We need an unmanned aeroplane for survey groups and technical colleges that fly from small fields with no runway. I want a fixed-wing drone that takes off and lands vertically, and cruises on its wing. It should carry 30 kg of payload and stay up for six hours, ideally both at once. Take-off mass has to stay under 150 kg, which is the limit of our licence class. Payloads bolt down on M5 threads at 100 mm centres, take 28 V and a data line, and need a clear view straight down at least 60 mm across. Data and video should reach 100 km.

Assembled, it has to fit a 7 x 5 m hangar bay. Taken apart, no piece may be longer than 3.3 m, and the wiring must come apart at the same joints. It should stand 3.8 g in the air, a 3 g landing and full control throw at 40 m/s. In hover I want a third more lift than its take-off weight, and four minutes of hovering per flight. It will stand out in showers. If it burns fuel, the vapour must not reach batteries or electronics. The crew must be able to stop every propeller from ahead, at least 350 mm clear of the rotors.

We expect to sell about 60 a year at a middle price. The owners do their own repairs with a saw, a drill, a lathe and a small mill. They have nowhere to work with wet resin and no ovens, so whatever cracks or bends should be something they can replace. How it's made, and by whom, is up to you.

---

**What the brief asks in numbers**

I design for 145 kg at take-off, 5 kg inside the class limit. That weighs 1,422 N, so the wing carries 5.4 kN at 3.8 g and the gear takes 4.3 kN at 3 g. With a lift-to-drag ratio of 12, cruise at 30 m/s takes 119 N x 30 m/s = 3.6 kW. Propeller losses and the generator bring the engine to about 6 kW, or roughly 4 kg of fuel an hour. Six hours need 24 kg, which leaves 145 - 30 - 24 = 91 kg for the empty aircraft.

**Decisions**

1. **Separate lift and cruise drives.** Cruising on batteries fails: 3.6 kW for 6 h is 21 kWh, and 19.6 kg of packs hold 2.8 kWh, so it would take about 150 kg of cells. Tilting rotors would add four loaded hinges and still need the engine. Four fixed rotors and one pusher need no tilting joint. The cost is that the aircraft cannot hover with a rotor lost. So the autopilot keeps all flight on the lift rotors, speeding up and slowing down included, inside a boundary that the crew sets on cleared ground, and won't start the rotors without one. How far that ground must reach is still to be worked out from height, speed and drift.

2. **Two booms carry rotors and tail.** They leave the middle free for the pusher and the fuselage free for payload. Rotors stand at X ±1040 and Y ±1110. Their 1,245 mm discs clear the fuselage by about 150 mm and the pusher's disc by about 110 mm. Rotors of 900 mm would need 1.38 times the hover power, since ideal power rises as diameter falls.

3. **Lift drive.** Each rotor should give 356 N at 2,400 rpm and 20 N m, and 535 N at 2,900 rpm and 30 N m. The motor is rated at 23 N m, with 35 N m peak. Its bell drives the propeller directly, and a 42CrMo4 shaft in two 6004 bearings carries both. Four 6S packs in series give 88.8 V and 280 A in hover. Half the voltage would double the current and thicken every lift lead.

4. **A wing in four panels.** Two half-wings of 3.15 m with a 0.3 m joining stub would exceed the 3.3 m limit. Inner panels therefore slide over two spars that stay in the fuselage, and outer panels plug into those spars at X 1130. One M6 screw locks each panel.
   - The main centre spar is a 40 x 60 x 2.4 mm box. At 3.8 g, 2.7 kN acts 1.17 m outboard of its frame bolt: 3.2 kN m over 7.55 cm³ is 420 MPa, ignoring relief from wing and boom weight. 7075-T6 yields near 500 MPa; 6061-T6, near 275 MPa, would fail.
   - The joiner is ground to 54.8 x 34.8 mm, which leaves 0.4 mm of play in the spar's nominal bore.

5. **Formed skins on a metal and plywood frame.** Carbon laminate would be lighter, but the owners could not patch it without wet resin, while a small crack in ABS takes a patch and solvent cement. Skins are vacuum-formed ABS, with polycarbonate at the engine. The spars carry 3.8 g alone, and spruce stringers only keep the upper skin smooth.

6. **Booms.** Each is an 80 x 1 mm tube in 7075-T6. A front rotor at full thrust bends it by 535 N x 1.04 m = 556 N m where its sleeve ends; over 4.84 cm³ that is 115 MPa. Extruded saddles grip it under the wing.

7. **Fuselage order follows balance and fire.** The fuel lies under the wing, the payload just ahead of it and the batteries next. A sealed 0.5 mm aluminium bulkhead separates the vented tank bay from the electrics. A plywood firewall with a stainless shield closes its rear. All tank openings are in the roof. Filler and vent stand over the tank too, since ahead of the bulkhead their hoses would run through the electrics bay.

8. **Landing gear.** Two bent 56 x 24 x 1.7 mm box tubes in 7075-T6 end in rubber feet. With 24 kg of fuel and 17 kg of payload the rear bow takes about 69% of a landing, 1.47 kN a foot. With 0.4 m of lever to its block, that is 0.59 kN m over 2.0 cm³, or 295 MPa.

9. **Controls.** Servo arms are 40 mm long. So are the horns of aileron and elevator, which follow their servos 1:1. At 40 m/s and 25°, with a hinge coefficient of 0.3:

| Surface | Needs | Servo, rated / peak |
|---|---|---|
| Aileron | 3.6 N m | 4 / 6 N m |
| Elevator | 2.2 N m | 4 / 6 N m |
| Rudder | 2.4 N m | 2 / 4 N m |

With a 40 mm horn the rudder could hold full throw only briefly at that speed. Its horn is therefore 53 mm: 2.4 x 40/53 = 1.8 N m at the servo, for 35° of servo travel. The coefficient is a guess, so the hinge moment must be measured before that length is settled.

**Bought units**

The 220 cc, 16 kW opposed twin comes with its starter-generator. Motor kits, propellers, speed controllers, servos, packs, converters and the 100 km radio are also bought.

**Wires and hoses**

- Each speed controller has its own 160 A fuse and two 16 mm² leads.
- Keyed connectors sit at the wing root, boom, outer panel and tail, so the wiring parts with the structure.
- Stop switch and arming plug are in series in the chin. Either one drops the lift contactor, engine controller and pump.
- Wing leads and engine lines cross the bulkhead through one rubber seal. Engine and fuel lines leave the firewall through glands.

**Making 60 a year**

- Skins: vacuum-formed in hollow tools, then routed. The fuselage leans 1.5° from its centre seam so that each side releases.
- Ribs, trays, frames and horns: laser-cut flat, with tapped holes drilled in jigs.
- Spars, booms and rails: sawn tube with drilled holes. The frame bolts' heads pass the near wall of the wing's centre spars and bear on the far one, so they cannot crush the tube.
- Saddles and motor seats: lengths of extrusion.
- Motor bases, bells, shafts and collars: turned.
- Tips, tail cones and servo covers: nylon powder.
- Tank: rotomoulded HDPE.

**Putting it together, and getting back in**

1. Thread the frames onto the two keel rails, then add spars, trays and packs.
2. Close the two fuselage sides over their seam straps.
3. Slide the tank in from the tail, screw on the firewall, then fit gear and engine.
4. Slide on the inner wings and lock them; clamp the booms beneath.
5. Push the tail onto the booms, plug in the outer wings, fit the lift propellers and close the nose.

Payload, packs and electronics come out through the nose hatch, packs first. The tank comes out behind the firewall. A hinge rod pulls out once the tip, fin cap or fin beside it is off.

**Check against the brief**

| Target | Verdict |
|---|---|
| Under 150 kg | Met by loading to 145 kg |
| 30 kg payload | Met, with short fuel |
| Six hours | To be tested with 24 kg of fuel and 17 kg of payload |
| Both at once | Missed: about 2.7 h |
| M5 at 100 mm, 28 V, data | Met |
| View down, 60 mm | Met: 70 mm port |
| 100 km link | To be tested |
| 7 x 5 m bay | Met: 6.30 x 4.37 m with pitot probe |
| Pieces under 3.3 m | Met: boom 2.98 m with its propellers off |
| Wiring parts at the joints | Met |
| 3.8 g, 3 g landing | Main sections hold by calculation; load test to follow |
| Full throw at 40 m/s | Servos within rated torque by calculation; at a lift coefficient of 1, 780 N on the stabilizer and 280 N on each fin bend the booms to about 170 MPa and the stabilizer's spar to about 370 MPa, both below yield; load test to follow |
| A third more lift | 4 x 535 N is 1.5 times the weight, but with 24 kg of fuel and 17 kg of payload the rear pair carries 54%, which leaves 1.4 times in level hover; thrust must be measured before release |
| Four minutes of hover | 80% of 32 Ah at 280 A gives 5.5 min; to be tested |
| Showers | To be tested |
| Vapour kept out | Missed: live leads cross the tank bay. They must run in sealed conduits, whose routes, bends and end seals are still to be worked out. The centre spars' 14 mm screw holes also let vapour into the wings, and need plugs; pump and level sender stand in the bay, and need vapour-proof types. Filler and vent lie behind the sealed bulkhead, whose tightness is to be tested |
| Shut-off 350 mm clear | Met: about 400 mm |
| 60 a year, middle price | Processes suit the volume; not costed |
| Repair with plain tools | Partly met: round tubes, turned and most flat pieces can be remade; spars, landing bows and skins come as spares, and a bonded skin must be cut away, so skinned wing panels, tails and fuselages are sold complete as well |

The main weakness is mass. The empty aircraft is estimated at 104 kg, 13 kg over budget, so a full payload leaves 11 kg of fuel. About half of that excess is the price of doing without laminates. Carbon would blind the antennas inside the fuselage, but on wing, tail and booms it would halve some 14 kg of skins and tubes: 7 kg more fuel, or about 4.5 h with full payload. Would the buyer pay for such parts, ready-made and replaced whole? The other 6 kg is still to be found, first in the packs, if the measured hover and peak currents allow smaller ones. Failing that, the buyer must choose between payload and hours. The upper skin may wrinkle above about 2 g: the load test must show that it springs back uncracked, or the stringers must stand closer. The balance point lies at an estimated 25% of the mean chord with full payload, 36% empty and 44% with a full tank and no payload, so handling must be tested at all three. The motors' phase leads pass at most 3 mm under the turning bell, so they are bonded flat to the motor base with silicone adhesive.

**Petrol and live leads still share a bay**

The model that follows has no conduits, spar plugs or vapour-proof pump and level sender yet. They hold up its release, and so does the extent of cleared ground for rotor flight.

design.py (build123d, millimetres) builds the pieces and their assembly, and ends with product, the parts list, where each made piece names the folder of its shop programs. Part 1 of 5:

FILE: design.py
"""Twin-boom hybrid VTOL aircraft, 6.3 m span. X to the right wing, Y to the nose, Y = 0 midway between the lift rotors."""

import math
from bisect import bisect
from dataclasses import dataclass, replace
from functools import cache
from itertools import accumulate

from build123d import *


# Spars, frames and gear are sized for 145 kg at 3.8 g, full control throws at 40 m/s and a landing of 3 g.
# The spars carry that without the skins; stringers keep the upper skin smooth to about 2 g.
# The fuselage's paint is fuel-proof polyurethane, inside, outside and over its cut edges.
# Box tubes are seamless, drawn to order on a mandrel: 0 to 0.1 under size outside, 0 to 0.1 over size inside.
SKIN, FLAP_SKIN, FIN_SKIN, HULL_WALL, COVER_WALL = 1.0, 0.95, 1.2, 2.0, 1.9
BOND, SKIN_BOND, HULL_BOND = 0.2, 0.14, 0.15  # glue lines: round tubes, ribs and frames
SEAM_BOND = 0.09  # half the glue line between the rims of two shells
EDGE = 1.6  # half the thickness of a trailing edge
RIB, FRAME, PLATE = 4, 5, 3  # ribs; trays, sill and nose frame; metal frames, horns, hinges and servo ribs
PITCH = {3: 0.5, 4: 0.7, 5: 0.8, 6: 1, 8: 1.25, 16: 1.5, 22: 1}
TAP_DRILL = {3: 2.5, 4: 3.3, 5: 4.2, 6: 5, 8: 6.8}
CLEAR = {3: 3.4, 4: 4.5, 5: 5.5, 6: 6.6, 8: 9}
CAP_HEAD = {3: 5.5, 4: 7, 5: 8.5, 6: 10, 8: 13}

# Fuselage rows: y, half width, keel, crown, widest line, fullness above it, fullness below it
HULL = [
    (-620, 194, 480, 823, 655, 4.0, 4.4),
    (-450, 213, 470, 848, 650, 4.1, 5.0),
    (-250, 224, 469, 860, 648, 4.2, 5.0),
    (0, 232, 469, 858, 645, 4.1, 5.0),
    (330, 241, 469, 846, 635, 3.4, 5.0),
    (650, 256, 469, 892, 615, 2.4, 5.0),
    (900, 268, 460, 960, 595, 2.2, 4.4),
    (1100, 266, 450, 968, 572, 2.1, 3.6),
    (1300, 234, 450, 900, 542, 2.1, 2.8),
    (1450, 160, 468, 762, 520, 2.0, 2.3),
    (1545, 0, 512, 512, 512, 2.0, 2.0),
]
NOSE, TAIL_SEAM, TAIL_END, CAP_RADIUS, HULL_DRAFT = HULL[-1][0], -588, -612, 16, 1.5
CAP_OPENING = (135, 516, 776, 30)  # half width, sill, top, corner radius
SEAM_Y, SEAM_Z, SEAM_SLOPE, SEAM_RISE = 420, 765, 12, 36  # corner of the hatch: its edge falls to the nose and rises over the crown
SILL = Location((0, SEAM_Y, SEAM_Z), (-SEAM_SLOPE, 0, 0))
HATCH_BACK = Location((0, SEAM_Y, SEAM_Z), (-SEAM_RISE, 0, 0))
GASKET, GASKET_FREE, GASKET_WIDTH, SILL_WIDTH = 3, 4.5, 8, 36
COVER = SILL * Pos(0, 0, GASKET)
LUG_YS, LUG_HEIGHT, SHOULDER_SCREW = (38, 690), 22, (130, 346)
FILLER, FILLER_D, FILLER_HOLE = (-42, -120), 76, 40  # over the tank, behind the vapour bulkhead
SWITCHES, SWITCH_D, SWITCH_HOLE = (42, 1400), 22, 22.5  # arming plug and stop switch in the chin, reached from ahead, 410 clear of the rotors
PITOT, PITOT_D, PITOT_REACH = (80, 515), 8, 250
# Vents in the belly, as (x, y): inlet and outlet of the electrics bay, inlet and outlet of the tank bay
AIR_VENTS, AIR_VENT_HOLE = ((55, 1120), (55, 60), (55, -90), (55, -535)), 40
SENSOR_PORT_X, SENSOR_PORT = 58, 70  # the payload looks down through it
SEAM_STRAP, SEAM_STRAP_ENDS = (28, 1), {1: 280, -1: 1440}  # they lap the centre seam inside, along crown and keel

# Fuselage structure
RAIL, RAIL_WALL, RAIL_X, RAIL_Z, RAIL_FRONT = 20, 1.5, 110, 500, 1280
RIVET_NUT = (6, 10)
FLOOR = RAIL_Z + RAIL / 2
DOUBLER, DOUBLER_WALL, DOUBLER_FRONT, DOUBLER_HEIGHT = (17, 16), 3, -290, RAIL - 2 * RAIL_WALL - 0.1
FIREWALL, FIRE_SHIELD, BULKHEAD, FRONT_FRAME_Y, NOSE_FRAME_Y = 6, 0.2, 0.5, 716, 965
FIREWALL_FRONT, FIREWALL_BACK = TAIL_SEAM + FIREWALL / 2, TAIL_SEAM - FIREWALL / 2 - FIRE_SHIELD
FIREWALL_SCREWS = [(side * x, z) for x, z in ((60, 503), (150, 752), (108, 788)) for side in (-1, 1)]
# Lines that cross the bulkhead over the main spar, as (x, diameter)
DUCT_Z, DUCT_SLOT, DUCT_SEAL = 816, (240, 24), 3
DUCT = {"throttle": (-14, 4), "pickup": (-6, 4), "injector": (2, 4), "pump": (10, 4), "generator": (20, 7),
        "ignition": (30, 5), "sender": (40, 3)}
DUCT_LOOM_X, DUCT_POWER_XS, LOOM_D, POWER_D = 68, (112, 101, 90, 79), 7, 8
TANK, TANK_Y, TANK_WALL, TANK_RADIUS, TANK_PAD, TANK_TRIM, TANK_STOP = (344, 510, 208), -305, 3, 30, (80, 10), 4, (44, 120, 25)
TANK_Z = FLOOR + TANK_PAD[1] + TANK[2] / 2
TANK_PORTS = {"filler": (-95, -420, 25), "vent": (-45, -370, 12), "outlet": (100, -460, 12), "sender": (70, -370, 25)}  # x, y, hole in the roof, above the fuel
TANK_STRAP_YS, TANK_PAD_YS, STRAP = (-500,), (-160, -410), (25, 1.5)
BATTERY, BATTERY_Y, BATTERY_STOP, STRAP_SLOT = (95, 215, 120), 538, 20, 4
BATTERY_STRAP_YS = (BATTERY_Y - 36, BATTERY_Y + 36)
PACK_LINK_YS = (-6, 6)  # two leads side by side join one pack to the next
# Trays: width, rear edge, front edge. Payload and batteries lie close to the wing for balance; all come out through the nose hatch, packs first.
ENGINE_TRAY, PAYLOAD_TRAY, BATTERY_TRAY, POWER_TRAY, AVIONICS_TRAY = (250, -8, 134), (350, 140, 400), (384, 406, 670), (350, 724, 946), (290, 975, 1275)
PAYLOAD_DECK = 8
BUS_BLOCK, BUS_AT, BUS_BAR, BUS_SLOT, BUS_GROOVE = (160, 54, 20), (0, 916), (152, 20, 8), 20.4, 6
BUS_COVER, BUS_COVER_WALL = 17, 2.5
BUS_TERMINALS, BUS_SCREWS, BLOCK_SCREWS = range(-55, 56, 22), (-69, 69), ((-44, -20), (44, -20))
LUG_PALM, LUG_BARREL, LUG_REACH = 4, (14, 24), 15
BOARD, BOARD_HOLES, BOARD_SPACER = (96, 90, 1.6), (86, 80), 8
# Boards: middle on the tray, and their headers
BOARDS = {
    "Distribution board": ((-52, 1035), {"servo supply": (-39, 0), "left wing": (-20, -36), "right wing": (16, -36), "throttle": (36, 0), "signals": (0, 36)}),
    "Switch board": ((52, 1035), {"switch supply": (-22, 35), "stop": (0, 35), "arming": (22, 35), "enables": (-20, -36), "contactor": (40, 14),
                                  "ignition": (40, -4), "pump": (40, -22)}),
}
PAYLOAD_GRID = [(x, y) for x in (-150, -50, 50, 150) for y in (-100, 0, 100) if y or abs(x) > RAIL_X]
# Boxed units: case, tray, middle
UNITS = {
    "Contactor": ((60, 60, 68), POWER_TRAY, (142, 800)),
    "Main fuse": ((26, 60, 26), POWER_TRAY, (70, 770)),
    "Current sensor": ((34, 36, 34), POWER_TRAY, (-70, 770)),
    "Precharge unit": ((36, 36, 20), POWER_TRAY, (20, 765)),
    "Branch fuse box": ((140, 44, 30), POWER_TRAY, (0, 850)),
    "Engine controller": ((60, 90, 24), ENGINE_TRAY, (-78, 63)),
    "Generator regulator": ((84, 114, 40), ENGINE_TRAY, (0, 63)),
    "Payload socket": ((34, 40, 26), ENGINE_TRAY, (76, 92)),
    "Autopilot": ((50, 84, 30), AVIONICS_TRAY, (0, 1150)),
    "Radio": ((58, 96, 26), AVIONICS_TRAY, (66, 1150)),
    "Power unit": ((58, 96, 54), AVIONICS_TRAY, (-66, 1150)),
    "Backup battery": ((30, 104, 34), AVIONICS_TRAY, (-128, 1090)),
    "Landing radar": ((30, 60, 22), AVIONICS_TRAY, (128, 1090)),
}
# Units on the firewall: case, (x, z), and 1 in the tank bay or -1 in the open air under the engine
FIREWALL_UNITS = {"Fuel pump": ((36, 70, 36), (-42, 790), 1), "Fuel filter": ((30, 54, 30), (50, 790), 1), "Ignition box": ((54, 80, 28), (0, 552), -1)}
ANTENNA, ANTENNA_AT = (44, 44, 16), (50, 1246)

# Landing gear
BOW_YS, BOW_TOP, BOW, BOW_WALL, BOW_CORNER = (-410, 650), 466, (56, 24), 1.7, 6
HALF_TRACK, BOW_RADIUS, BOW_END = 515, 330, 50
GEAR_BOLT_Y, GEAR_PLATE, RAIL_SCREW_Y, BOW_BLOCK = 36, (RAIL, 120, 10), 52, (88, 16, 12)
FOOT_BOLT_Z = 76

# Engine: its frame lies on the crankshaft, at the face of its mount
ISOLATOR, ISOLATORS, MOUNT, ENGINE_BOLTS = (36, 40), (210, 180), 6, 80
ISOLATOR_STUD, FIREWALL_INSERT = 10, 11
ENGINE = Location((0, FIREWALL_BACK - ISOLATOR[1] - MOUNT, 648))
CYLINDER_Y, CASE_LENGTH, EXHAUST_X, EXHAUST_Z, MUFFLER_SCREWS = -58, 112, 100, -52, 76
HUB_FACE, PUSHER_HUB, PUSHER_PLATE, PUSHER_CIRCLE, PROP_PILOT = 158, (100, 28), 5, 75, 20
PUSHER_D = 813  # blades of 32 inches
THROTTLE = Location((-30, -40, 97), (180, 0, 0))
FIREWALL_PORTS = {name: (28 * k - 70, 750) for k, name in enumerate(("throttle", "pickup", "injector", "fuel", "generator", "ignition"))}
FIREWALL_HOLE, GLAND = 16.4, 16

# Wing
HALF_SPAN, ROOT_X, BREAK_X, TIP_X, PANEL_GAP = 3150, 280, 1130, 2975, 1
WING_LE, WING_TE, TIP_LE, TIP_TE = 128, -502, 58, -207
WING_Z, INCIDENCE = 763, 2
WING = Location((0, 0, WING_Z), (INCIDENCE, 0, 0))
# x, growth fore and aft, swell
ROOT_FILLET = [(160, 72, 16, 1.17), (195, 56, 14, 1.12), (215, 37, 11, 1.08), (235, 18, 7, 1.045), (255, 6, 2, 1.015), (ROOT_X, 0, 0, 1)]
# x, edges, droop
WING_TIP = [
    (TIP_X, TIP_LE, TIP_TE, 0), (3020, 56, -200, 0), (3060, 48, -194, 0), (3095, 24, -190, -1), (3124, -20, -187, -4), (3142, -76, -185, -7),
    (HALF_SPAN, -134, -184, -9)
]
MAIN_SPAR, REAR_SPAR = (-50, 11, 40, 60), (-304, 10, 32, 30)  # y, z, width, height; the rear one holds its dowel up and down only
JOINER, JOINER_GRIP, JOINER_LAP = (*MAIN_SPAR[:2], 34.8, 54.8), 300, 300
JOINER_STOCK = 0.1  # ground off each face of the joiner, so that it slides into any drawn spar
MAIN_WALL, REAR_WALL, JOINER_WALL, SPAR_END, SPAR_WEB = 2.4, 1.4, 1.5, BREAK_X - 2, 1.5
SPAR_CAP, SPAR_CHAMFER, GUIDE = (15, 2, 1520), 0.8, (15, 3, 8)  # leg, wall, length; a guide's taper: length, rise, and its spigot
SEAT_PLAY, RIB_PLAY, BROACH_STOCK = (0.2, 0.15), 0.5, 0.5  # a side, round the spars: fore and aft and up and down in metal ribs; in plywood
STRINGER = (3, 12)
NOSE_STRIP, EDGE_STRIP = (9.5, 0.8), (4, 18)  # laps inside the seams: depth and wall at the leading edge; from and to, ahead of the trailing edge
JOINER_BOLTS = [(BREAK_X + x, MAIN_SPAR[1] + z) for x in (40, JOINER_LAP - 30) for z in (-13, 13)]
DOWEL_D, DOWEL_FROM, DOWEL_TO = 27, 1010, 1450
LOCK_X = 325
SPAR_BOLT_X, LOCK_SEAT, ROOT_PLATE = 160, 20, 6
INNER_RIB_XS, OUTER_RIB_XS, NOSE_RIB_XS = (ROOT_X + 4, 520, 760), (1440, 1670, 1902, 2650, 2180), (1440, 1902, 2400, 1670)
ROOT_GAP, ROOT_SEAL, ROOT_SEAL_X, ROOT_LEADS = 1.5, (2.2, 30), 218, (30, 19, -19, -30)  # round spars and loom in the fuselage's side
CABLE_Y, CABLE_Z, ROOT_PLUG, ROUND_PLUG = -160, 11, (76, 30), 20

# Booms
BOOM_X, BOOM_Z, BOOM_D, BOOM_WALL, BOOM_FRONT, BOOM_REAR = 1040, 660, 80, 1, 1185, -1792
SLEEVE_D, SLEEVE_FRONT, SLEEVE_REAR = 82, 70, -484
SADDLE_YS, SADDLE_LENGTH, SADDLE_BOLT_X, SADDLE_EAR, SADDLE_CROWN = (30, -250), 65, 55, 5, 50
SADDLE_SQUEEZE = 0.2  # the bolts close this gap between the halves, which grip the boom without crushing it
BOOM_RIB, LUG_WIDTH, CROSS_SLEEVE_D = 12, 20, 10
DROP_YS, DROP_D = (-128, -184), 25  # connectors from wing to boom
DROP_BODY, DROP_FACE, DROP_SHELF_Z = (32, 24), 720, 734

# Lift rotors; a seat's Y points toward the wing, a motor stands on its deck
ROTOR_Y, PROP_D, PROP_HUB, PROP_PLATE, PROP_CIRCLE = 1110, 1245, (62, 22), 4, 40
SEAT_FROM, SEAT_TO, SEAT_WIDTH, DECK, DECK_WALL = -70, 170, 86, 52, 4
KEY_Y, PINCH_YS, PINCH_Z, PINCH_EDGE, PINCH_WIDTH, SLIT = 60, (-52, 48, 148), -48, 6, 16, 6
SEAT_GAPS, SEAT_GAP_Z = ((-38, 34), (62, 134)), -14  # between its three clamping bands
ESC, ESC_Y, ESC_SCREWS, ESC_CABLE_Y = (70, 156, 58), 160, [(x, y) for x in (-28, 28) for y in (95, 158)], 212
MOTOR_D, MOTOR_TOP, PROP_SEAT, MOTOR_CIRCLE, MOTOR_PILOT = 140, 79, 116, 66, 38
BEARING, BEARING_ZS = (20, 42, 12), (13, 49)  # 6004
STATOR, STATOR_Z, MAGNETS, MAGNET_Z, FLANGE = (52, 124, 35), 22, (126, 137, 35), 22, (54, 67, 75)
END_TURNS = 3
PHASE_LEAD_Z = 6.5  # the phase leads lie on the base's flange where the bell turns over them
INDEX_AT, INDEX_MAGNET, PARK_SENSOR = (0, -34), (6, 3), (8, 16)  # they face each other when the blades lie along the boom

# Tail
TAIL_Z = 672
TAIL = Location((0, 0, TAIL_Z))
LEFT_FIN = Location((-BOOM_X, 0, 0), (0, -90, 0))  # the fin's span runs up, its lower side faces inboard
COLLAR_D, COLLAR_FRONT, COLLAR_REAR = 85, -1722, -1798
COLLAR_BOLTS, COLLAR_SLIT = {-1734: (0, 0, -1), -1750: (1, 0, 0)}, (4, 60)  # each bolt draws two of the four fingers onto the boom
CONE, CONE_WALL = [(COLLAR_REAR, 39), (-1882, 38.5), (-1966, 35), (-2050, 28), (-2134, 18)], 2  # y, radius
STAB_SPAR_Y, STAB_SPAR_D, STAB_DOWEL_Y, STAB_CABLE_Y = -2075, 28, -2158, -2038
TAIL_DOWEL, DOWEL_FOOT = (8, 55), 10  # its socket ends this far beyond the boom's axis
STAB_RIB_XS, STAB_END_RIB_X, TAIL_PIN, TAIL_SCREW_X = (194, 800), 1003, (21.8, 955, BOOM_X + 17), 970
PIN_BOSS, CROSS_PIN, CROSS_PIN_X = (34, -34, 19), (4, 32), -28  # the boss in the cone: diameter, from, to
CONE_DRAIN = (-1984, -19, 6)  # y, z, diameter
FIN_SPAR, FIN_SPAR_D = ((646, -1992), (1120, -2313)), 16
FIN_CAP = [(1172, -2284, -2586, 0), (1200, -2306, -2597, 0)]

# Control surfaces
COVE, HINGE_REACH, HINGE_ROD = 9, 30, 4  # from the hinge to the fixed skin and to the hinge web
NOTCH, NOTCH_PITCH = (24, 8), 40
LINK, ARM, THROW = 100, 40, 25  # servo arm, pushrod and horn form a parallelogram, except at the rudder
RUDDER_HORN, RUDDER_TRAVEL = 53, 35  # its longer horn spares the small servo, which turns further for the same throw
SERVO_TOP, SERVO_LUGS = -6, -19  # from the plane of the arm
SERVO_COVER, COVER_SCREW = 2, 12  # a cover's height on the skin; from its opening to its screws
ROD_CHAMFER, ROD_FLOAT = 1, 0.3
HORN_TAIL, TENON, PEG = 60, 10, 12  # a horn's length behind the hinge; tenons of the brackets; pegs of the tips


@dataclass(frozen=True)
class Panel:
    """A lifting surface with NACA four-digit sections: X along the span, Y forward. Stations are (x, leading edge, trailing edge[, swell])."""

    stations: tuple
    thickness: float
    camber: float = 0
    wall: float = SKIN

    def edges(self, x):
        k = min(max(bisect([s[0] for s in self.stations], x), 1), len(self.stations) - 1)
        a, b = self.stations[k - 1 : k + 1]
        return [u + (v - u) * (x - a[0]) / (b[0] - a[0]) for u, v in zip(a[1:], b[1:])]

    @cache
    def runs(self, x, side, inset=0.0, count=24):
        """One side of the section as runs of (y, height), from nose to trailing edge, inset below the surface."""
        front, back, swell = (*self.edges(x), 1)[:3]
        sweep = min(abs(self.edges(x + 1)[0] - self.edges(x - 1)[0]) / 2, 1.5)

        def point(angle):
            u = (1 - math.cos(angle)) / 2
            half = 5 * self.thickness * (0.2969 * math.sin(angle / 2) - 0.126 * u - 0.3516 * u**2 + 0.2843 * u**3 - 0.1036 * u**4)
            mean = self.camber * (1 - ((u - 0.4) / (0.4 if u < 0.4 else 0.6)) ** 2)
            return front - u * (front - back), (half + side * mean) * swell * (front - back) + EDGE * u

        points = []
        for k in range(count):
            (y, z), (y0, z0), (y1, z1) = (point(k * math.pi / count + step) for step in (0, -0.001, 0.001))
            depth = inset * math.hypot(y1 - y0, z1 - z0, sweep * (z1 - z0)) / ((y1 - y0) ** 2 + (z1 - z0) ** 2)
            points.append((y - depth * (z1 - z0), z + depth * (y1 - y0) if k else 0))
        return [points[: count - count // 12] + [(back + inset, EDGE - inset)]]

    def height(self, x, y, side, inset=0.0):
        points = [p for run in self.runs(x, side, inset, 120) for p in run]
        for (y0, z0), (y1, z1) in zip(points, points[1:]):
            if y1 <= y <= y0 and y1 < y0:
                return z0 + (z1 - z0) * (y - y0) / (y1 - y0)
        return 0


@dataclass(frozen=True)
class Flap(Panel):
    """A control surface: a nose round about its hinge and straight flanks. Stations are (x, hinge, trailing edge, nose radius)."""

    def runs(self, x, side, inset=0.0, count=24):
        hinge, back, radius = self.edges(x)
        (x0, y0, *_), (x1, y1, *_) = self.stations
        stretch = math.hypot(1, (y1 - y0) / (x1 - x0))
        sweep = math.pi / 2 + math.asin((radius - EDGE) * stretch / (hinge - back))
        angles = [sweep * k / (count // 3) for k in range(count // 3 + 1)]
        nose = [(hinge + (radius - inset) * stretch * math.cos(a), (radius - inset) * math.sin(a)) for a in angles]
        return [nose, [nose[-1], (back + inset, EDGE - inset)]]


class Control:
    """A control surface in its panel, hinged from start to end (x, y), with its horn at horn_x."""

    def __init__(self, panel, start, end, horn_x, servo, gap, rake=0, lever=ARM, travel=THROW):
        self.panel, self.servo, self.gap, self.rake, self.travel = panel, servo, gap, rake, travel
        self.tilt = math.degrees(math.asin((lever - ARM) / LINK))  # slant of the pushrod at rest
        self.eye = LINK * (1 - math.cos(math.radians(self.tilt))), -lever  # y, z of the horn's eye, one pushrod from the servo arm's
        sides = [(panel.height(*p, 1), panel.height(*p, -1)) for p in (start, end)]
        self.start, self.end = (Vector(*p, (up - down) / 2) for p, (up, down) in zip((start, end), sides))
        self.axis = (self.end - self.start).normalized()
        normal = self.axis.cross(self.start - Vector(start[0], panel.edges(start[0])[1])).normalized()
        plane = Plane(self.start, Vector(1, 0, 0) - normal * normal.X, normal)
        self.place = plane.location
        far = plane.to_local_coords(self.end)
        chords = [p[1] - panel.edges(p[0])[1] for p in (start, end)]
        self.flap = Flap(((0, 0, -chords[0], sum(sides[0]) / 2), (far.X, far.Y, far.Y - chords[1], sum(sides[1]) / 2)), 0, wall=FLAP_SKIN)
        self.horn = self.station(horn_x)
        self.hinges = [self.station(start[0] + share * (end[0] - start[0])) for share in (0.08, 0.47, 0.92)]

    def station(self, x):
        """A frame on the hinge line: X along it, Y forward."""
        origin = self.start + self.axis * ((x - self.start.X) / self.axis.X)
        return Plane(origin, self.axis, Vector(0, 0, 1) - self.axis * self.axis.Z).location

    def ahead(self, x, distance):
        """The point at x on a line that runs this far ahead of the hinge."""
        return x, self.start.Y + ((x - self.start.X) * self.axis.Y + distance) / self.axis.X


LARGE_SERVO, SMALL_SERVO = (65, 30, 60), (40, 20, 38)  # case length, width, depth
INNER_WING = Panel(
    (*((x, WING_LE + fore, WING_TE - aft, swell) for x, fore, aft, swell in ROOT_FILLET), (BREAK_X - PANEL_GAP, WING_LE, WING_TE, 1)), 0.14, 0.02
)
OUTER_WING = Panel(((BREAK_X, WING_LE, WING_TE), (TIP_X, TIP_LE, TIP_TE)), 0.14, 0.02)
STABILIZER = Panel(((-1026, -2000, -2388), (1026, -2000, -2388)), 0.12)
FIN = Panel(
    ((510, -2022, -2339), (530, -1992, -2347), (560, -1960, -2358), (620, -1930, -2380), (700, -1904, -2410), (1172, -2284, -2586)), 0.09, wall=FIN_SKIN
)
AILERON = Control(OUTER_WING, (1910, -240), (2972, -134), 2300, LARGE_SERVO, gap=4)
ELEVATOR = Control(STABILIZER, (200, -2293), (1016, -2293), 500, LARGE_SERVO, gap=2, rake=48)
RUDDER = Control(FIN, (704, -2237), (1167, -2481), 828, SMALL_SERVO, gap=6, lever=RUDDER_HORN, travel=RUDDER_TRAVEL)


# ---------------------------------------------------------------- shapes that several pieces share


def spot(place, x=0, y=0, z=0):
    return (place * Pos(x, y, z)).position


def plan(place, x=0, y=0):
    return tuple(spot(place, x, y))[:2]


def closed(runs):
    """A closed outline of splines through runs of points, with straight lines between them."""
    edges = []
    for run, following in zip(runs, [*runs[1:], runs[0]]):
        run = [Vector(p) for p in run]
        if len(run) > 1:
            edges.append(Edge.make_spline(run, parameters=list(range(len(run)))) if len(run) > 2 else Edge.make_line(*run))
        if (run[-1] - Vector(following[0])).length > 1e-6:
            edges.append(Edge.make_line(run[-1], following[0]))
    return Wire(edges)


def mirrored(piece):
    with BuildPart() as part:
        add(piece.mirror(Plane.YZ))
    return part.part


def rounded(points, radius):
    with BuildSketch() as sketch:
        add(Face(Wire.make_polygon(points)))
        fillet(sketch.vertices(), radius)
    return sketch.sketch.face()


def window(place, x0, x1, y0, y1, radius):
    """A rounded rectangle of the frame place, seen along Z."""
    return rounded([plan(place, x, y) for x, y in ((x0, y0), (x1, y0), (x1, y1), (x0, y1))], radius)


def disc(x, y, diameter):
    return Face(Wire.make_circle(diameter / 2, Plane((x, y, 0))))


def skin(panel, side, cuts):
    """The upper (1) or lower (-1) skin of a panel, from the chord plane out, less its cut-outs."""
    xs, rim, sections = [station[0] for station in panel.stations], side * SEAM_BOND, []
    start, end, kinks = xs[0] + SEAM_BOND, xs[-1] - SEAM_BOND, xs[1:-1]
    for x in [start, *kinks, end] if kinks else [start + (end - start) * k / 8 for k in range(9)]:
        outer, inner = ([[(x, y, side * z or rim) for y, z in run] for run in panel.runs(x, side, inset)] for inset in (0, panel.wall))
        back = outer[-1][-1][1]
        sections.append(Face(closed([*outer, [(x, back, rim), (x, back + panel.wall, rim)], *(run[::-1] for run in inner[::-1])])))
    with BuildPart() as part:
        loft(sections, ruled=bool(kinks))
        for cut in cuts.values():
            extrude(cut, 100, both=True, mode=Mode.SUBTRACT)
    return part.part


def hull_row(y):
    """The fuselage's row at y. Rows blend over the root of the distance from the nose, which rounds it."""
    knots = [-math.sqrt(NOSE - row[0]) for row in HULL]
    s = -math.sqrt(NOSE - y)
    k = min(max(bisect(knots, s), 1), len(HULL) - 1) - 1
    step = knots[k + 1] - knots[k]
    t = (s - knots[k]) / step

    def slope(i, column):
        if i == 0:
            return 2 * (HULL[1][column] - HULL[0][column]) - slope(1, column)
        a, b = i - 1, min(i + 1, len(HULL) - 1)
        return step * (HULL[b][column] - HULL[a][column]) / (knots[b] - knots[a])

    return [
        (1 - t) ** 2 * ((1 + 2 * t) * HULL[k][c] + t * slope(k, c)) + t**2 * ((3 - 2 * t) * HULL[k + 1][c] + (t - 1) * slope(k + 1, c)) for c in range(1, 7)
    ]


def hull_level(x, y, z):
    """1 on the fuselage's surface, less inside it. Crown and keel lean away from the centre seam by the draft."""
    half, keel, crown, widest, above, below = hull_row(y)
    high, power = (crown - widest, above) if z > widest else (widest - keel, below)
    high -= abs(x) * math.tan(math.radians(HULL_DRAFT))
    return abs(x / half) ** power + abs((z - widest) / high) ** power


def hull_normal(x, y, z):
    return Vector(*(hull_level(x + a, y + b, z + c) - hull_level(x - a, y - b, z - c) for a, b, c in ((0.01, 0, 0), (0, 0.01, 0), (0, 0, 0.01)))).normalized()


def hull_points(y, inset=0.0, count=32):
    """The right half of the fuselage's section at y, evenly spaced from crown to keel, inset below the surface."""
    half, keel, crown, widest, above, below = hull_row(y)
    fine = []
    for k in range(1201):
        angle = math.pi * k / 1200
        high, power = (crown - widest, above) if k < 600 else (widest - keel, below)
        reach = (abs(math.sin(angle)) ** power + abs(math.cos(angle)) ** power) ** (-1 / power)
        x = half * reach * math.sin(angle)
        fine.append((x, widest + (high - x * math.tan(math.radians(HULL_DRAFT))) * reach * math.cos(angle)))
    run = [0, *accumulate(math.dist(a, b) for a, b in zip(fine, fine[1:]))]
    points = []
    for k in range(count + 1):
        i = min(bisect(run, run[-1] * k / count), 1200) - 1
        share = (run[-1] * k / count - run[i]) / (run[i + 1] - run[i])
        x, z = (a + (b - a) * share for a, b in zip(fine[i], fine[i + 1]))
        normal = hull_normal(x, y, z)
        depth = inset / (normal.X**2 + normal.Z**2)
        points.append((x - depth * normal.X if 0 < k < count else 0, y, z - depth * normal.Z))
    return points


def hull_hit(origin, way, inset=0.0):
    """Where a ray from inside comes within inset of the fuselage's surface."""
    origin, way = Vector(origin), Vector(way).normalized()
    near, far = 0, 1500
    while far - near > 0.002:
        middle = (near + far) / 2
        point = origin + way * middle
        near, far = (middle, far) if TAIL_END - 30 < point.Y < NOSE - 0.02 and hull_level(*point) < 1 else (near, middle)
    point = origin + way * near
    return point - way * (inset / hull_normal(*point).dot(way))


def hull_sections(inset=0.0):
    first, last = math.sqrt(NOSE - TAIL_END), math.sqrt(0.6 + 1.05 * inset)
    behind_nose = [(first + (last - first) * k / 35) ** 2 for k in (0, 0.24, 0.6, *range(1, 36))]
    return [hull_points(NOSE - distance, inset * (1 + 0.9 / distance)) for distance in behind_nose]  # the tight nose needs more inset for the same wall


@cache
def hull_body(inset=0.0):
    """The right half of the fuselage as a solid, a little longer than its tail seam."""
    faces = Solid.make_loft([closed([points]) for points in hull_sections(inset)]).faces()
    seam = faces.sort_by(lambda face: face.bounding_box().size.X)[0]
    return Solid(Shell([Face(face.outer_wire()) if face == seam else face for face in faces])).fix()


def on_hull(origin, way):
    """A frame on the fuselage's surface with Z outward."""
    point = hull_hit(origin, way)
    return Plane(point, z_dir=hull_normal(*point)).location


def hull_reach(place, start, angle, inset, depths):
    """The point of the plane place, seen from start at that angle, that stays inside the fuselage at all depths."""
    way = Vector(math.sin(math.radians(angle)), math.cos(math.radians(angle)))
    origins = [spot(place, *start, depth) for depth in depths]
    return Vector(start) + way * min((hull_hit(origin, spot(place, *way) - place.position, inset) - origin).length for origin in origins)


def frame_outline(place, thickness):
    right = [hull_reach(place, (0, 0), 5 * k, HULL_WALL + HULL_BOND, (-thickness / 2, thickness / 2)) for k in range(37)]
    return Face(closed([right[::-1], [(-p.X, p.Y) for p in right]]))


def horseshoe(outer, inner, depths, back=12):
    """A band along the hatch's sill, between two insets from the fuselage's surface."""
    rays = [((0, back + 37 * k), 90) for k in range(24)] + [((0, 900), 90 - 7.5 * k) for k in range(13)]
    runs = []
    for inset in (outer, inner):
        right = [hull_reach(SILL, start, angle, inset + (angle == 0), depths) for start, angle in rays]
        runs.append(right + [Vector(-p.X, p.Y) for p in right[-2::-1]])
    return Face(closed([runs[0], runs[1][::-1]]))


def hatch_back(inset):
    """The hatch's rear edge from the right corner over the crown to the left."""
    return [spot(HATCH_BACK, *hull_reach(HATCH_BACK, (0, 0), 90 + 180 * (k / 20 - 0.06 * math.sin(k * math.pi / 10)), inset, (0,))) for k in range(21)]


def cover_plan():
    edge = [plan(COVER.inverse() * Pos(point)) for point in hatch_back(COVER_WALL + 1.4)]
    x, y = edge[0]
    return Face(closed([edge[::-1], [(x + 90, y + 90), (x + 90, 1250)], [(-x - 90, 1250), (-x - 90, y + 90)]]))


def box_hole(spar, play=BOND, radius=0.4):
    y, z, width, height = spar
    return window(Pos(y, z), -width / 2 - play, width / 2 + play, -height / 2 - play, height / 2 + play, radius)


def root_windows():
    """Openings in the fuselage's side, as (y, z)."""
    place = Location((0, WING_Z), INCIDENCE)
    return {
        name: box_hole(size, ROOT_GAP, 4).moved(place)
        for name, size in (("main spar", MAIN_SPAR), ("rear spar", REAR_SPAR), ("wing harness", (CABLE_Y, CABLE_Z, *ROOT_PLUG)))
    }


def grid(width, height):
    return [(x * width / 2, y * height / 2) for x in (-1, 1) for y in (-1, 1)]


def circle_of(diameter, count, start=0):
    return [plan(Rot(0, 0, start + k * 360 / count), diameter / 2) for k in range(count)]


def plate(outline, thickness, holes=(), tabs=()):
    """A flat piece, even about its own XY plane."""
    upright = lambda face: face if face.normal_at().Z > 0 else -face
    with BuildPart() as part:
        with BuildSketch():
            for face in (outline, *tabs):
                add(upright(face))
            for hole in holes:
                add(upright(hole), mode=Mode.SUBTRACT)
        extrude(amount=thickness / 2, both=True)
    return part.part


@dataclass(frozen=True)
class Drilling:
    """A hole from at along a direction; a tapped one is drawn at its major diameter."""

    at: tuple
    along: tuple
    d: float
    depth: float
    tapped: bool = False
    blind: bool = False

    def mirrored(self):
        return replace(self, at=(-self.at[0], *self.at[1:]), along=(-self.along[0], *self.along[1:]))


def through_tube(at, along, size, width):
    """The screw's head passes the near wall and bears on the far one, so that it cannot crush the tube."""
    return Drilling(at, along, CAP_HEAD[size] + 1, 4), Drilling(at, along, CLEAR[size], width + 1)


def drilled(piece, holes):
    with BuildPart() as part:
        add(piece)
        bores = [Solid.make_cylinder(hole.d / 2, hole.depth, Plane(hole.at, z_dir=hole.along)) for hole in holes]
        add(bores, mode=Mode.SUBTRACT)
        for hole in holes:
            if hole.blind and hole.tapped:
                add(Solid.make_cylinder(TAP_DRILL[hole.d] / 2, hole.depth + 3 * PITCH[hole.d], Plane(hole.at, z_dir=hole.along)), mode=Mode.SUBTRACT)
    return part.part


@dataclass(frozen=True)
class Web:
    """A rib or spar that stands between a panel's skins from a to b. Its X runs from a, its Y is the panel's Z."""

    panel: Panel
    a: tuple
    b: tuple
    thickness: float = RIB
    bond: float = SKIN_BOND

    @property
    def place(self):
        along = Vector(self.b) - Vector(self.a)
        return Plane(self.a, along, along.cross(Vector(0, 0, 1))).location

    def limit(self, s, side):
        return side * min(
            self.panel.height(*tuple(spot(self.place, s, 0, face * self.thickness / 2))[:2], side, self.panel.wall + self.bond) for face in (-1, 1)
        )

    def crossing(self, point, way, diameter):
        """The hole for a rod through point that runs that way."""
        point, far = (spot(self.place.inverse(), *p) for p in (Vector(point), Vector(point) + Vector(way)))
        way = (far - point) / (far - point).Z
        centre, slant = point - way * point.Z, self.thickness * abs(way.X) + diameter * (way.length - 1)
        if slant < 0.05:
            return disc(centre.X, centre.Y, diameter + BOND)
        with BuildSketch() as sketch:
            with Locations((centre.X, centre.Y)):
                SlotCenterToCenter(slant, diameter + BOND)
        return sketch.sketch.face()

    def hole(self, y, diameter):
        s = abs(y - self.a[1])
        return disc(s, (self.limit(s, 1) + self.limit(s, -1)) / 2, diameter)

    def opening(self, y0, y1, margin=10, top=0):
        """A rib's lightening window from y0 to y1. top: more margin under stringers."""
        corners = [(abs(y - self.a[1]), side) for y, side in ((y0, -1), (y1, -1), (y1, 1), (y0, 1))]
        return rounded([(s, self.limit(s, side) - side * margin - top * (side > 0)) for s, side in corners], 4)

    def seat(self, spar, play=BOND):
        return box_hole((spar[0] - self.a[1], *spar[1:]), play)

    def slide(self, spar, stock=0):
        """The broached seat in which a spar slides."""
        y, z, width, height = spar
        return Face(Wire.make_rect(width + 2 * (SEAT_PLAY[0] - stock), height + 2 * (SEAT_PLAY[1] - stock), Plane((y - self.a[1], z, 0))))

    def notches(self):
        """Room for the stringers that cross this rib."""
        notches, x = [], self.a[0]
        for run in STRINGERS.values():
            for place in run.places() if run.panel is self.panel and run.start - 10 < x < run.start + run.length else ():
                along, up = Plane(place).x_dir, Plane(place).z_dir
                top, half = place.position + along * ((x - place.position.X) / along.X), (STRINGER[0] + self.thickness * abs(along.Y) + BOND) / 2
                notches.append(window(Location((top.Y - self.a[1], top.Z), -math.degrees(math.atan2(up.Y, up.Z))), -half, half, -STRINGER[1] - 0.1, 5, 0.1))
        return notches

    def piece(self, holes=(), tabs=()):
        length = math.dist(self.a, self.b)
        stations = [length * (k / 24 - 0.12 * math.sin(k * math.pi / 12)) for k in range(25)]
        outline = Face(closed([[(s, self.limit(s, side)) for s in stations[::-side]] for side in (-1, 1)]))
        return plate(outline, self.thickness, holes, tabs)


def rib(panel, x, back=None, front=None, thickness=RIB):
    """A rib at x, from near the trailing edge to near the nose unless it ends at a spar."""
    leading, trailing = panel.edges(x)[:2]
    return Web(panel, (x, trailing + 30 if back is None else back), (x, leading - 10 if front is None else front), thickness)


def along_line(start, end, up=(0, 0, 1)):
    """A frame midway between two points, with X along them and Z as near to up as may be."""
    way = (Vector(end) - Vector(start)).normalized()
    return Plane((Vector(start) + Vector(end)) / 2, way, Vector(up) - way * way.dot(Vector(up))).location


@dataclass(frozen=True)
class Run:
    """Strips that are bonded along the inside of a panel, from the station start. shares: where they lie, in chords."""

    panel: Panel
    start: float
    length: float
    shares: tuple = (0,)

    def line(self, share):
        """The ends, as (x, y), of a strip at that share of the chord."""
        at = lambda x: Vector(x, sum(edge * weight for edge, weight in zip(self.panel.edges(x), (1 - share, share))))
        return [at(self.start), at(self.start + self.length * (at(self.start + 100) - at(self.start)).normalized().X)]

    def places(self):
        """Frames on the glue line under the upper skin."""
        places, roof = [], lambda x, y: self.panel.height(x, y, 1, self.panel.wall + SKIN_BOND)
        for share in self.shares:
            a, b = self.line(share)
            x, y, _ = (a + b) / 2
            places.append(along_line(*((p.X, p.Y, roof(p.X, p.Y)) for p in (a, b)), (0, roof(x, y - 3) - roof(x, y + 3), 6)))
        return places

    @property
    def edge(self):
        return along_line(*self.line(self.shares[0]))

    def height(self, x, y, side, inset=0):
        """From the chord to the glue line, at x, y of the frame edge."""
        return self.panel.height(*plan(self.edge, x, y), side, self.panel.wall + SKIN_BOND + inset)


# Stringers and seam strips
STRINGERS = {
    "Inner stringer": Run(INNER_WING, 292.5, 686, (0.16, 0.24, 0.325, 0.4, 0.475, 0.55, 0.63, 0.745)),
    "Long stringer": Run(OUTER_WING, 1134.5, 1056, (0.16, 0.34, 0.42, 0.5, 0.58)),
    "Short stringer": Run(OUTER_WING, 1134.5, 774, (0.67, 0.78)),
}
NOSE_STRIPS = {"inner": Run(INNER_WING, ROOT_X + 2, 844), "outer": Run(OUTER_WING, BREAK_X + 2, 1840), "stabilizer": Run(STABILIZER, -1000, 2000)}
EDGE_STRIPS = {"inner": Run(INNER_WING, ROOT_X + 2, 844, (1,)), "outer": Run(OUTER_WING, BREAK_X + 5, 774, (1,)), "stabilizer": Run(STABILIZER, -195, 390, (1,))}


def make_stringer(name):
    with BuildPart() as part:
        Box(STRINGERS[name].length, *STRINGER)
    return part.part


def nose_curve(run, x, inset, depth=NOSE_STRIP[0]):
    nose = run.panel.wall + SKIN_BOND + inset
    ys = [-nose - (depth - nose) * (k / 5) ** 2 for k in range(1, 6)]
    upper, lower = ([(x, y, side * run.height(x, y, side, inset)) for y in ys] for side in (1, -1))
    return [*upper[::-1], (x, -nose, 0), *lower]


def make_nose_strip(name, hand=1):
    run = NOSE_STRIPS[name]
    sections = [Face(closed([nose_curve(run, x, 0), nose_curve(run, x, NOSE_STRIP[1])[::-1]])) for x in (-run.length / 2, 0, run.length / 2)]
    with BuildPart() as part:
        loft(sections)
    return part.part if hand > 0 else mirrored(part.part)


def edge_section(name):
    return [(y, round(side * EDGE_STRIPS[name].height(0, y, side), 1)) for side in (-1, 1) for y in EDGE_STRIP[::-side]]


def make_edge_strip(name):
    with BuildPart() as part:
        with BuildSketch(Plane.YZ):
            Polygon(*edge_section(name), align=None)
        extrude(amount=EDGE_STRIPS[name].length / 2, both=True)
    return part.part


def angle_length(leg, wall, length):
    with BuildPart() as part:
        with BuildSketch(Plane.YZ):
            Rectangle(leg, wall, align=Align.MIN)
            Rectangle(wall, leg, align=Align.MIN)
        extrude(amount=length / 2, both=True)
    return part.part


def broken(profile, edge=0.5):
    """A turned profile of (radius, z), counterclockwise, with its square outside corners chamfered."""
    points = []
    for before, point, after in zip([profile[-1], *profile], profile, [*profile[1:], profile[0]]):
        u, v = Vector(point) - Vector(before), Vector(after) - Vector(point)
        if point[0] > 0 and abs(u.dot(v)) < 1e-9 and u.cross(v).Z > 0 and min(u.length, v.length) > 2 * edge:
            points += [tuple(Vector(point) + way.normalized() * edge)[:2] for way in (-u, v)]
        else:
            points.append(point)
    return points


def turned(profile):
    with BuildPart() as part:
        with BuildSketch(Plane.XZ):
            Polygon(*broken(profile), align=None)
        revolve(axis=Axis.Z)
    return part.part


def ring(bore, outside, z0, z1):
    return [(bore / 2, z0), (outside / 2, z0), (outside / 2, z1), (bore / 2, z1)]


@dataclass(frozen=True)
class Stock:
    """A sawn length of round (one size) or box (two sizes) section, with its drilled holes."""

    axis: str
    size: tuple
    wall: float
    start: float
    end: float
    holes: tuple = ()

    def piece(self):
        with BuildPart() as part:
            with BuildSketch({"X": Plane.YZ, "Y": Plane.ZX, "Z": Plane.XY}[self.axis].offset(self.start)):
                for inset, mode in [(0, Mode.ADD)] + [(self.wall, Mode.SUBTRACT)] * bool(self.wall):
                    if len(self.size) == 1:
                        Circle(self.size[0] / 2 - inset, mode=mode)
                    else:
                        Rectangle(self.size[0] - 2 * inset, self.size[1] - 2 * inset, mode=mode)
            extrude(amount=self.end - self.start)
        return drilled(part.part, self.holes) if self.holes else part.part


LOW = (Align.CENTER, Align.CENTER, Align.MIN)
HIGH = (Align.CENTER, Align.CENTER, Align.MAX)
UP, DOWN, FORE, AFT, RIGHT, LEFT = (0, 0, 1), (0, 0, -1), (0, 1, 0), (0, -1, 0), (1, 0, 0), (-1, 0, 0)


def facing(point, way):
    return Plane(point, z_dir=way).location


# ---------------------------------------------------------------- fuselage

BELLY_HOLES = [Drilling((RAIL_X, y + side * GEAR_BOLT_Y, BOW_TOP), UP, 14, 16) for y in BOW_YS for side in (-1, 1)]  # they also drain it
FILLER_PLACE = on_hull((*FILLER, 700), UP)
SHOULDER = Plane(on_hull((*SHOULDER_SCREW, 700), UP))
SHOULDER_PLACE = Plane(SHOULDER.origin, Vector(FORE).cross(SHOULDER.z_dir), SHOULDER.z_dir).location
PAYLOAD_Y = sum(PAYLOAD_TRAY[1:]) / 2
SWITCH_PLACE, SENSOR_PLACE, *VENT_PLACES = (on_hull((x, y, 520), DOWN) for x, y in (SWITCHES, (SENSOR_PORT_X, PAYLOAD_Y), *AIR_VENTS))
PITOT_PLACE = facing(hull_hit((PITOT[0], 1400, PITOT[1]), FORE), FORE)


def through_wall(place, diameter, run_in=3):
    return Drilling(tuple(spot(place, z=run_in)), tuple(-Plane(place).z_dir), diameter, 2 * run_in + 4)


def side_holes(hand):
    both = [*BELLY_HOLES, through_wall(SWITCH_PLACE, SWITCH_HOLE), *(through_wall(place, AIR_VENT_HOLE) for place in VENT_PLACES)]
    if hand > 0:
        return [*both, through_wall(SENSOR_PLACE, SENSOR_PORT), through_wall(PITOT_PLACE, PITOT_D, 5)]
    return [*(hole.mirrored() for hole in both), through_wall(FILLER_PLACE, FILLER_HOLE)]


@cache
def side_shell():
    outside, room = hull_body(), hull_body(HULL_WALL)
    hatch = [tuple(p)[1:] for p in (SILL.position, spot(SILL, 0, 1250), spot(SILL, 0, 1250, 600), spot(HATCH_BACK, 0, -400))]
    cuts = [Face(Wire.make_polygon(hatch)), *root_windows().values()]
    with BuildPart() as part:
        add(outside)
        add(room, mode=Mode.SUBTRACT)
        split(bisect_by=Plane((0, TAIL_SEAM, 0), z_dir=FORE))
        split(bisect_by=Plane.YZ.offset(SEAM_BOND))
        with BuildSketch(Plane.YZ.offset(-10)):
            add(cuts)
        extrude(amount=300, dir=RIGHT, mode=Mode.SUBTRACT)
    return part.part


def make_fuselage_side(hand):
    return drilled(side_shell() if hand > 0 else mirrored(side_shell()), side_holes(hand))


def seam_run(side, y, inset, half=SEAM_STRAP[0] / 2):
    """Three points across the crown (1) or the keel (-1), inset below the glue line."""
    return [hull_hit((x, y, hull_row(y)[3]), (0, 0, side), HULL_WALL + HULL_BOND + inset) for x in (-half, 0, half)]


def seam_stations(side, past=0):
    start, end = FIREWALL_FRONT + PLATE + 1 - past, SEAM_STRAP_ENDS[side] + past
    return [start + (end - start) * k / 40 for k in range(41)]


def make_seam_strap(side):
    sections = [Face(Wire.make_polygon(seam_run(side, y, 0) + seam_run(side, y, SEAM_STRAP[1])[::-1])) for y in seam_stations(side)]
    with BuildPart() as part:
        loft(sections)
    return part.part


def make_nose_cover():
    outline, (outside, room) = cover_plan(), (hull_body(inset).moved(COVER.inverse()) for inset in (0.0, COVER_WALL))
    with BuildPart() as part:
        extrude(outline, 600, dir=UP)
        add(outside, mode=Mode.INTERSECT)
        add(room, mode=Mode.SUBTRACT)
        mirror(about=Plane.YZ)
    return drilled(part.part, cover_holes())


def cover_holes():
    right = [through_wall(COVER.inverse() * place, CLEAR[4]) for place in (*(SILL * lug_screw(y) for y in LUG_YS), SHOULDER_PLACE)]
    return right + [hole.mirrored() for hole in right]


def make_pitot_bush():  # it backs the probe inside the nose
    room = hull_body(HULL_WALL).moved(PITOT_PLACE.inverse() * Pos(0, -HULL_BOND))
    with BuildPart() as part:
        Cylinder(PITOT_D / 2 + 3.5, 36, align=HIGH)
        add(room, mode=Mode.INTERSECT)
        Hole(PITOT_D / 2)
    return part.part


def cap_body(inset=0.0, past=0.0):
    """The fuselage's tail end with its rounded edge, from past the seam."""
    radius, start = CAP_RADIUS - inset, TAIL_END + CAP_RADIUS
    rows = [(TAIL_SEAM + past, TAIL_SEAM + past, inset)]
    rows += [(start - radius * math.sin(a), start, CAP_RADIUS - radius * math.cos(a)) for a in map(math.radians, range(10, 91, 16))]
    sections = []
    for y, source, depth in rows:
        right = [(x, y, z) for x, _, z in hull_points(source, depth)]
        sections.append(closed([right, [(-x, y, z) for x, y, z in right[::-1]]]))
    return Solid.make_loft(sections, ruled=True)


CAP_HOLES = [Drilling((x, TAIL_END - 1, z), FORE, 9, 6) for x, z in FIREWALL_SCREWS]  # the driver's way to the firewall's screws


def cap_opening():
    half, *rest = CAP_OPENING
    return window(Pos(), -half, half, *rest)


def make_tail_cap():
    outside, room, opening = cap_body(0, -2 * SEAM_BOND), cap_body(HULL_WALL, 1), cap_opening()
    with BuildPart() as part:
        add(outside)
        add(room, mode=Mode.SUBTRACT)
        with BuildSketch(Plane.XZ.offset(-TAIL_END)):
            add(opening)
        extrude(amount=2 * HULL_WALL, both=True, mode=Mode.SUBTRACT)
    return drilled(part.part, CAP_HOLES)


def upright_frame(y, z=600):
    return Location((0, y, z), (90, 0, 0))


FIREWALL_PLACE, SHIELD_PLACE, TAIL_FRAME_PLACE = (
    upright_frame(y, ENGINE.position.Z) for y in (TAIL_SEAM, FIREWALL_BACK + FIRE_SHIELD / 2, FIREWALL_FRONT + PLATE / 2)
)
ON_FIREWALL = Pos(0, -ENGINE.position.Z)  # from (x, z) of the aircraft to these three plates
FRAME_DROP = -120  # the spar frames lean with the wing
MAIN_FRAME_PLACE = WING * upright_frame(MAIN_SPAR[0] + (MAIN_SPAR[2] + PLATE) / 2, FRAME_DROP)
REAR_FRAME_PLACE = WING * upright_frame(REAR_SPAR[0] - (REAR_SPAR[2] + PLATE) / 2, FRAME_DROP)
BULKHEAD_PLACE = MAIN_FRAME_PLACE * Pos(0, 0, -(PLATE + BULKHEAD) / 2)
DUCT_RISE = DUCT_Z - BULKHEAD_PLACE.position.Z


def rail_holes(place):
    play = 0.15 + PLATE / 2 * abs(Plane(place).z_dir.Z)
    return [box_hole((x, (RAIL_Z - place.position.Z) / Plane(place).y_dir.Z, RAIL, RAIL), play, 0.3) for x in (-RAIL_X, RAIL_X)]


def strap_notches(place, sides=(1, -1)):
    """Room for the seam straps in a frame's rim."""
    reach = lambda side: hull_reach(place, (SEAM_STRAP[0] / 2, 0), 90 - 90 * side, HULL_WALL + HULL_BOND + SEAM_STRAP[1] + 0.05, (-PLATE, PLATE))
    return [box_hole((0, reach(side).Y + 5 * side, SEAM_STRAP[0] + 1, 10), 0, 0.1) for side in sides]


def firewall_unit_place(name):
    _, (x, z), way = FIREWALL_UNITS[name]
    return Plane((x, FIREWALL_FRONT if way > 0 else FIREWALL_BACK, z), UP, (0, way, 0)).location


def firewall_unit_screws(name):
    size, (x, z), _ = FIREWALL_UNITS[name]
    return unit_screws(size, Location((x, z), 90))


def firewall_holes():
    screws = [*FIREWALL_SCREWS, *(point for name in FIREWALL_UNITS for point in firewall_unit_screws(name))]
    holes = [*(disc(*point, FIREWALL_HOLE) for point in FIREWALL_PORTS.values()), *(disc(*point, CLEAR[4]) for point in screws)]
    return [ON_FIREWALL * hole for hole in holes] + [disc(x, z, FIREWALL_INSERT) for x, z in grid(*ISOLATORS)]


def make_firewall():  # it unscrews with tail cap and engine, and the tank slides out behind it
    lightening = [box_hole((x, 0, 130, 110), 0, 24) for x in (-90, 90)]
    return plate(frame_outline(FIREWALL_PLACE, FIREWALL), FIREWALL, [*firewall_holes(), *lightening])


def make_fire_shield():
    return plate(frame_outline(SHIELD_PLACE, PLATE), FIRE_SHIELD, firewall_holes())


def tank_hole(place, play=TANK_TRIM):
    return box_hole((0, TANK_Z - place.position.Z, TANK[0], TANK[2]), play, TANK_RADIUS + play)


def make_tail_frame():  # the tank's fittings, pump and filter pass through its stepped opening
    steps = [window(ON_FIREWALL, -half, half, TANK_Z, top, 8) for half, top in ((124, 770), (93, 811))]
    nuts = [ON_FIREWALL * disc(*point, RIVET_NUT[0]) for point in FIREWALL_SCREWS]
    return plate(frame_outline(TAIL_FRAME_PLACE, PLATE), PLATE, [tank_hole(TAIL_FRAME_PLACE), *steps, *nuts, *rail_holes(TAIL_FRAME_PLACE)])

def spar_frame(place, spar, thickness, openings):
    """A frame that hangs from a spar and carries the rails."""
    bolts = [disc(x, spar[1] - FRAME_DROP, CLEAR[8]) for x in (-SPAR_BOLT_X, SPAR_BOLT_X)]
    return plate(frame_outline(place, thickness), thickness, [*openings, *bolts, *rail_holes(place), *strap_notches(place)])


def frame_windows(place):
    """The looms cross the spar in the upper window."""
    cables = window(Pos(0, -place.position.Z), 30 - SPAR_BOLT_X, SPAR_BOLT_X - 30, TANK_Z + TANK[2] / 2 + 14, DUCT_Z + 18, 24)
    return [cables, *(disc(side * (TANK[0] / 2 + 24), TANK_Z - place.position.Z + z, 24) for side in (-1, 1) for z in range(-35, 106, 35))]


def make_main_frame():  # its middle post is the tank's front stop
    bays = [box_hole((x, TANK_Z - MAIN_FRAME_PLACE.position.Z, 160, TANK[2]), 0, TANK_RADIUS) for x in (-96, 96)]
    return spar_frame(MAIN_FRAME_PLACE, MAIN_SPAR, PLATE, [*bays, *frame_windows(MAIN_FRAME_PLACE)])


def make_rear_frame():
    return spar_frame(REAR_FRAME_PLACE, REAR_SPAR, PLATE, [tank_hole(REAR_FRAME_PLACE), *frame_windows(REAR_FRAME_PLACE)])


def make_vapour_bulkhead():  # sealed all round, it shuts the tank bay off from batteries and electrics
    return spar_frame(BULKHEAD_PLACE, MAIN_SPAR, BULKHEAD, [box_hole((0, DUCT_RISE, *DUCT_SLOT), 0, 6)])


def make_bulkhead_seal():
    looms = [(DUCT_LOOM_X, LOOM_D), *((x, POWER_D) for x in DUCT_POWER_XS)]
    lines = [*DUCT.values(), *((side * x, d) for x, d in looms for side in (-1, 1))]
    return plate(box_hole((0, 0, *DUCT_SLOT), 7, 10), DUCT_SEAL, [disc(x, 0, d) for x, d in lines])


def make_open_frame(y, thickness):
    """A U that carries the rails and ends under the sill."""
    place = upright_frame(y)
    top = SEAM_Z - (y + thickness / 2 - SEAM_Y) * math.tan(math.radians(SEAM_SLOPE)) - FRAME - BOND - place.position.Z
    half = hull_row(y)[0] - 32
    above, inside = window(Pos(), -400, 400, top, 500, 1), window(Pos(), -half, half, FLOOR + 8 - place.position.Z, 400, 60)
    return plate(frame_outline(place, thickness), thickness, [above, inside, *rail_holes(place), *strap_notches(place, (-1,))])


def make_hatch_sill():
    return plate(horseshoe(HULL_WALL + HULL_BOND, SILL_WIDTH, (0, -FRAME)), FRAME)


def make_hatch_gasket():
    return plate(horseshoe(0, GASKET_WIDTH, (0,), 3), GASKET_FREE)


def lug_screw(y):
    """Where a cover screw stands, in the frame of the sill."""
    return SILL.inverse() * on_hull(spot(SILL, 0, y, LUG_HEIGHT), RIGHT)


def lug_place(y):
    screw = Plane(lug_screw(y))
    return Plane((screw.origin.X, screw.origin.Y), (screw.z_dir.X, screw.z_dir.Y, 0), UP).location


LUG_FACE = COVER_WALL + HULL_BOND


def make_hatch_lug(y):
    face = lug_place(y).inverse() * lug_screw(y) * Pos(0, 0, -LUG_FACE)
    foot = spot(face, z=-14).X
    with BuildPart() as part:
        with Locations(face):
            Cylinder(7, 14, align=HIGH)
        with Locations((foot, 0)):
            Box(10, 16, spot(face, z=-12).Z + 5, align=LOW)
            Box(14, 44, 4, align=LOW)
        with Locations(face):
            Cylinder(2.5, 12, align=HIGH, mode=Mode.SUBTRACT)
    return part.part


def make_shoulder_lug(hand):  # bonded under the fixed skin, it reaches under the cover's rear edge
    room = hull_body(HULL_WALL).moved(Pos(0, 0, -HULL_BOND) * SHOULDER_PLACE.inverse())
    with BuildPart() as part:
        with BuildSketch():
            SlotCenterPoint((0, -22), (0, 0), 18)
        extrude(amount=-11)
        add(room, mode=Mode.INTERSECT)
        with Locations((0, 0, -LUG_FACE)):
            Cylinder(5, 12, align=HIGH)
            Hole(2.5)
    return part.part if hand > 0 else mirrored(part.part)


def tray_screws(tray):
    ends = [BATTERY_Y + side * (BATTERY[1] + BATTERY_STOP + 2) / 2 for side in (-1, 1)] if tray == BATTERY_TRAY else [tray[1] + 15, tray[2] - 15]
    return [(x, y) for x in (-RAIL_X, RAIL_X) for y in ends]


TRAYS = (ENGINE_TRAY, PAYLOAD_TRAY, BATTERY_TRAY, POWER_TRAY, AVIONICS_TRAY)
REAR_GEAR_HOLES = tuple(Drilling((0, BOW_YS[0] + side * RAIL_SCREW_Y, RAIL / 2), DOWN, CLEAR[5], RAIL + 1) for side in (-1, 1))
KEEL_RAIL = Stock("Y", (RAIL, RAIL), RAIL_WALL, FIREWALL_FRONT, RAIL_FRONT, (
    *(Drilling((0, y, RAIL / 2), DOWN, RIVET_NUT[0], 4) for tray in TRAYS for x, y in tray_screws(tray) if x > 0),
    *(hole for side in (-1, 1) for hole in through_tube((0, BOW_YS[1] + side * RAIL_SCREW_Y, RAIL / 2), DOWN, 5, RAIL)), *REAR_GEAR_HOLES))
RAIL_DOUBLER = Stock("Y", DOUBLER, DOUBLER_WALL, FIREWALL_FRONT + 1, DOUBLER_FRONT, REAR_GEAR_HOLES)


def make_keel_rail():  # its bore is stopped with sealant at the bulkhead
    return KEEL_RAIL.piece()


def make_rail_doubler():  # it fills the rail's height under the screws, and takes the rear bow's drag moment from frame to frame
    tube = RAIL_DOUBLER.piece()
    with BuildPart() as part:
        add(tube)
        for way in (UP, DOWN):
            split(bisect_by=Plane((0, 0, 0), z_dir=way).offset(-DOUBLER_HEIGHT / 2))
    return part.part


def unit_screws(size, place):
    return [plan(place, 0, side * (size[1] / 2 + 6)) for side in (-1, 1)]


def unit_holes(tray):
    """Two screws and a cooling window for each unit."""
    units = [(size, at) for size, on, at in UNITS.values() if on == tray]
    return [disc(*p, CLEAR[4]) for size, at in units for p in unit_screws(size, Pos(*at))] + [box_hole((*at, *size[:2]), -7, 4) for size, at in units]


ANTENNA_PLACES = [Location((side * ANTENNA_AT[0], ANTENNA_AT[1]), 90) for side in (-1, 1)]


def deck(tray):
    return PAYLOAD_DECK if tray == PAYLOAD_TRAY else FRAME


def tray_plate(tray, holes=()):
    width, back, front = tray
    screws = [disc(x, y, CLEAR[4]) for x, y in tray_screws(tray) if tray != PAYLOAD_TRAY]
    return plate(window(Pos(), -width / 2, width / 2, back, front, 4), deck(tray), [*screws, *unit_holes(tray), *holes])


def make_power_tray():
    return tray_plate(POWER_TRAY, [disc(BUS_AT[0] + x, BUS_AT[1] + y, CLEAR[4]) for x, y in BLOCK_SCREWS])


PAYLOAD_TRAY_HOLES = [Drilling((x, y, PAYLOAD_DECK / 2), DOWN, CLEAR[4], PAYLOAD_DECK) for x, y in tray_screws(PAYLOAD_TRAY)]


def payload_tray_blank():  # M5 inserts at 100 centres
    return tray_plate(PAYLOAD_TRAY, [*(disc(x, PAYLOAD_Y + y, 7) for x, y in PAYLOAD_GRID), disc(SENSOR_PORT_X, PAYLOAD_Y, SENSOR_PORT)])


def make_payload_tray():
    return drilled(payload_tray_blank(), PAYLOAD_TRAY_HOLES)


def make_battery_tray():
    return tray_plate(
        BATTERY_TRAY,
        [*(box_hole((x, BATTERY_Y, 56, 170), 0, 20) for x in (-52, 52)), *(box_hole((0, y, STRAP_SLOT, STRAP[0] + 4), 0, 1) for y in BATTERY_STRAP_YS)]
    )


def make_avionics_tray():
    antennas = [disc(*p, CLEAR[4]) for place in ANTENNA_PLACES for p in unit_screws(ANTENNA, place)]
    windows = [box_hole((*at, *BOARD_HOLES), -6, 8) for at, _ in BOARDS.values()]
    return tray_plate(AVIONICS_TRAY, antennas + windows + [disc(at[0] + x, at[1] + y, 3.6) for at, _ in BOARDS.values() for x, y in grid(*BOARD_HOLES)])


def make_engine_tray():
    return tray_plate(ENGINE_TRAY)


STOP_HOLES = [Drilling((x, BATTERY_STOP / 2 + 1, 2), DOWN, CLEAR[4], 3) for x in (-RAIL_X, RAIL_X)]
STOP_LENGTH, STOP_WALL = 360, 2


def make_battery_stop():
    return drilled(angle_length(BATTERY_STOP, STOP_WALL, STOP_LENGTH), STOP_HOLES)


def tank_body(inset=0):
    with BuildPart() as part:
        Box(*(size - 2 * inset for size in TANK))
        fillet(part.edges(), TANK_RADIUS - inset)
    return part.part


TANK_HOLES = [Drilling((x, y - TANK_Y, TANK[2] / 2 + 1), DOWN, d, 8) for x, y, d in TANK_PORTS.values()]
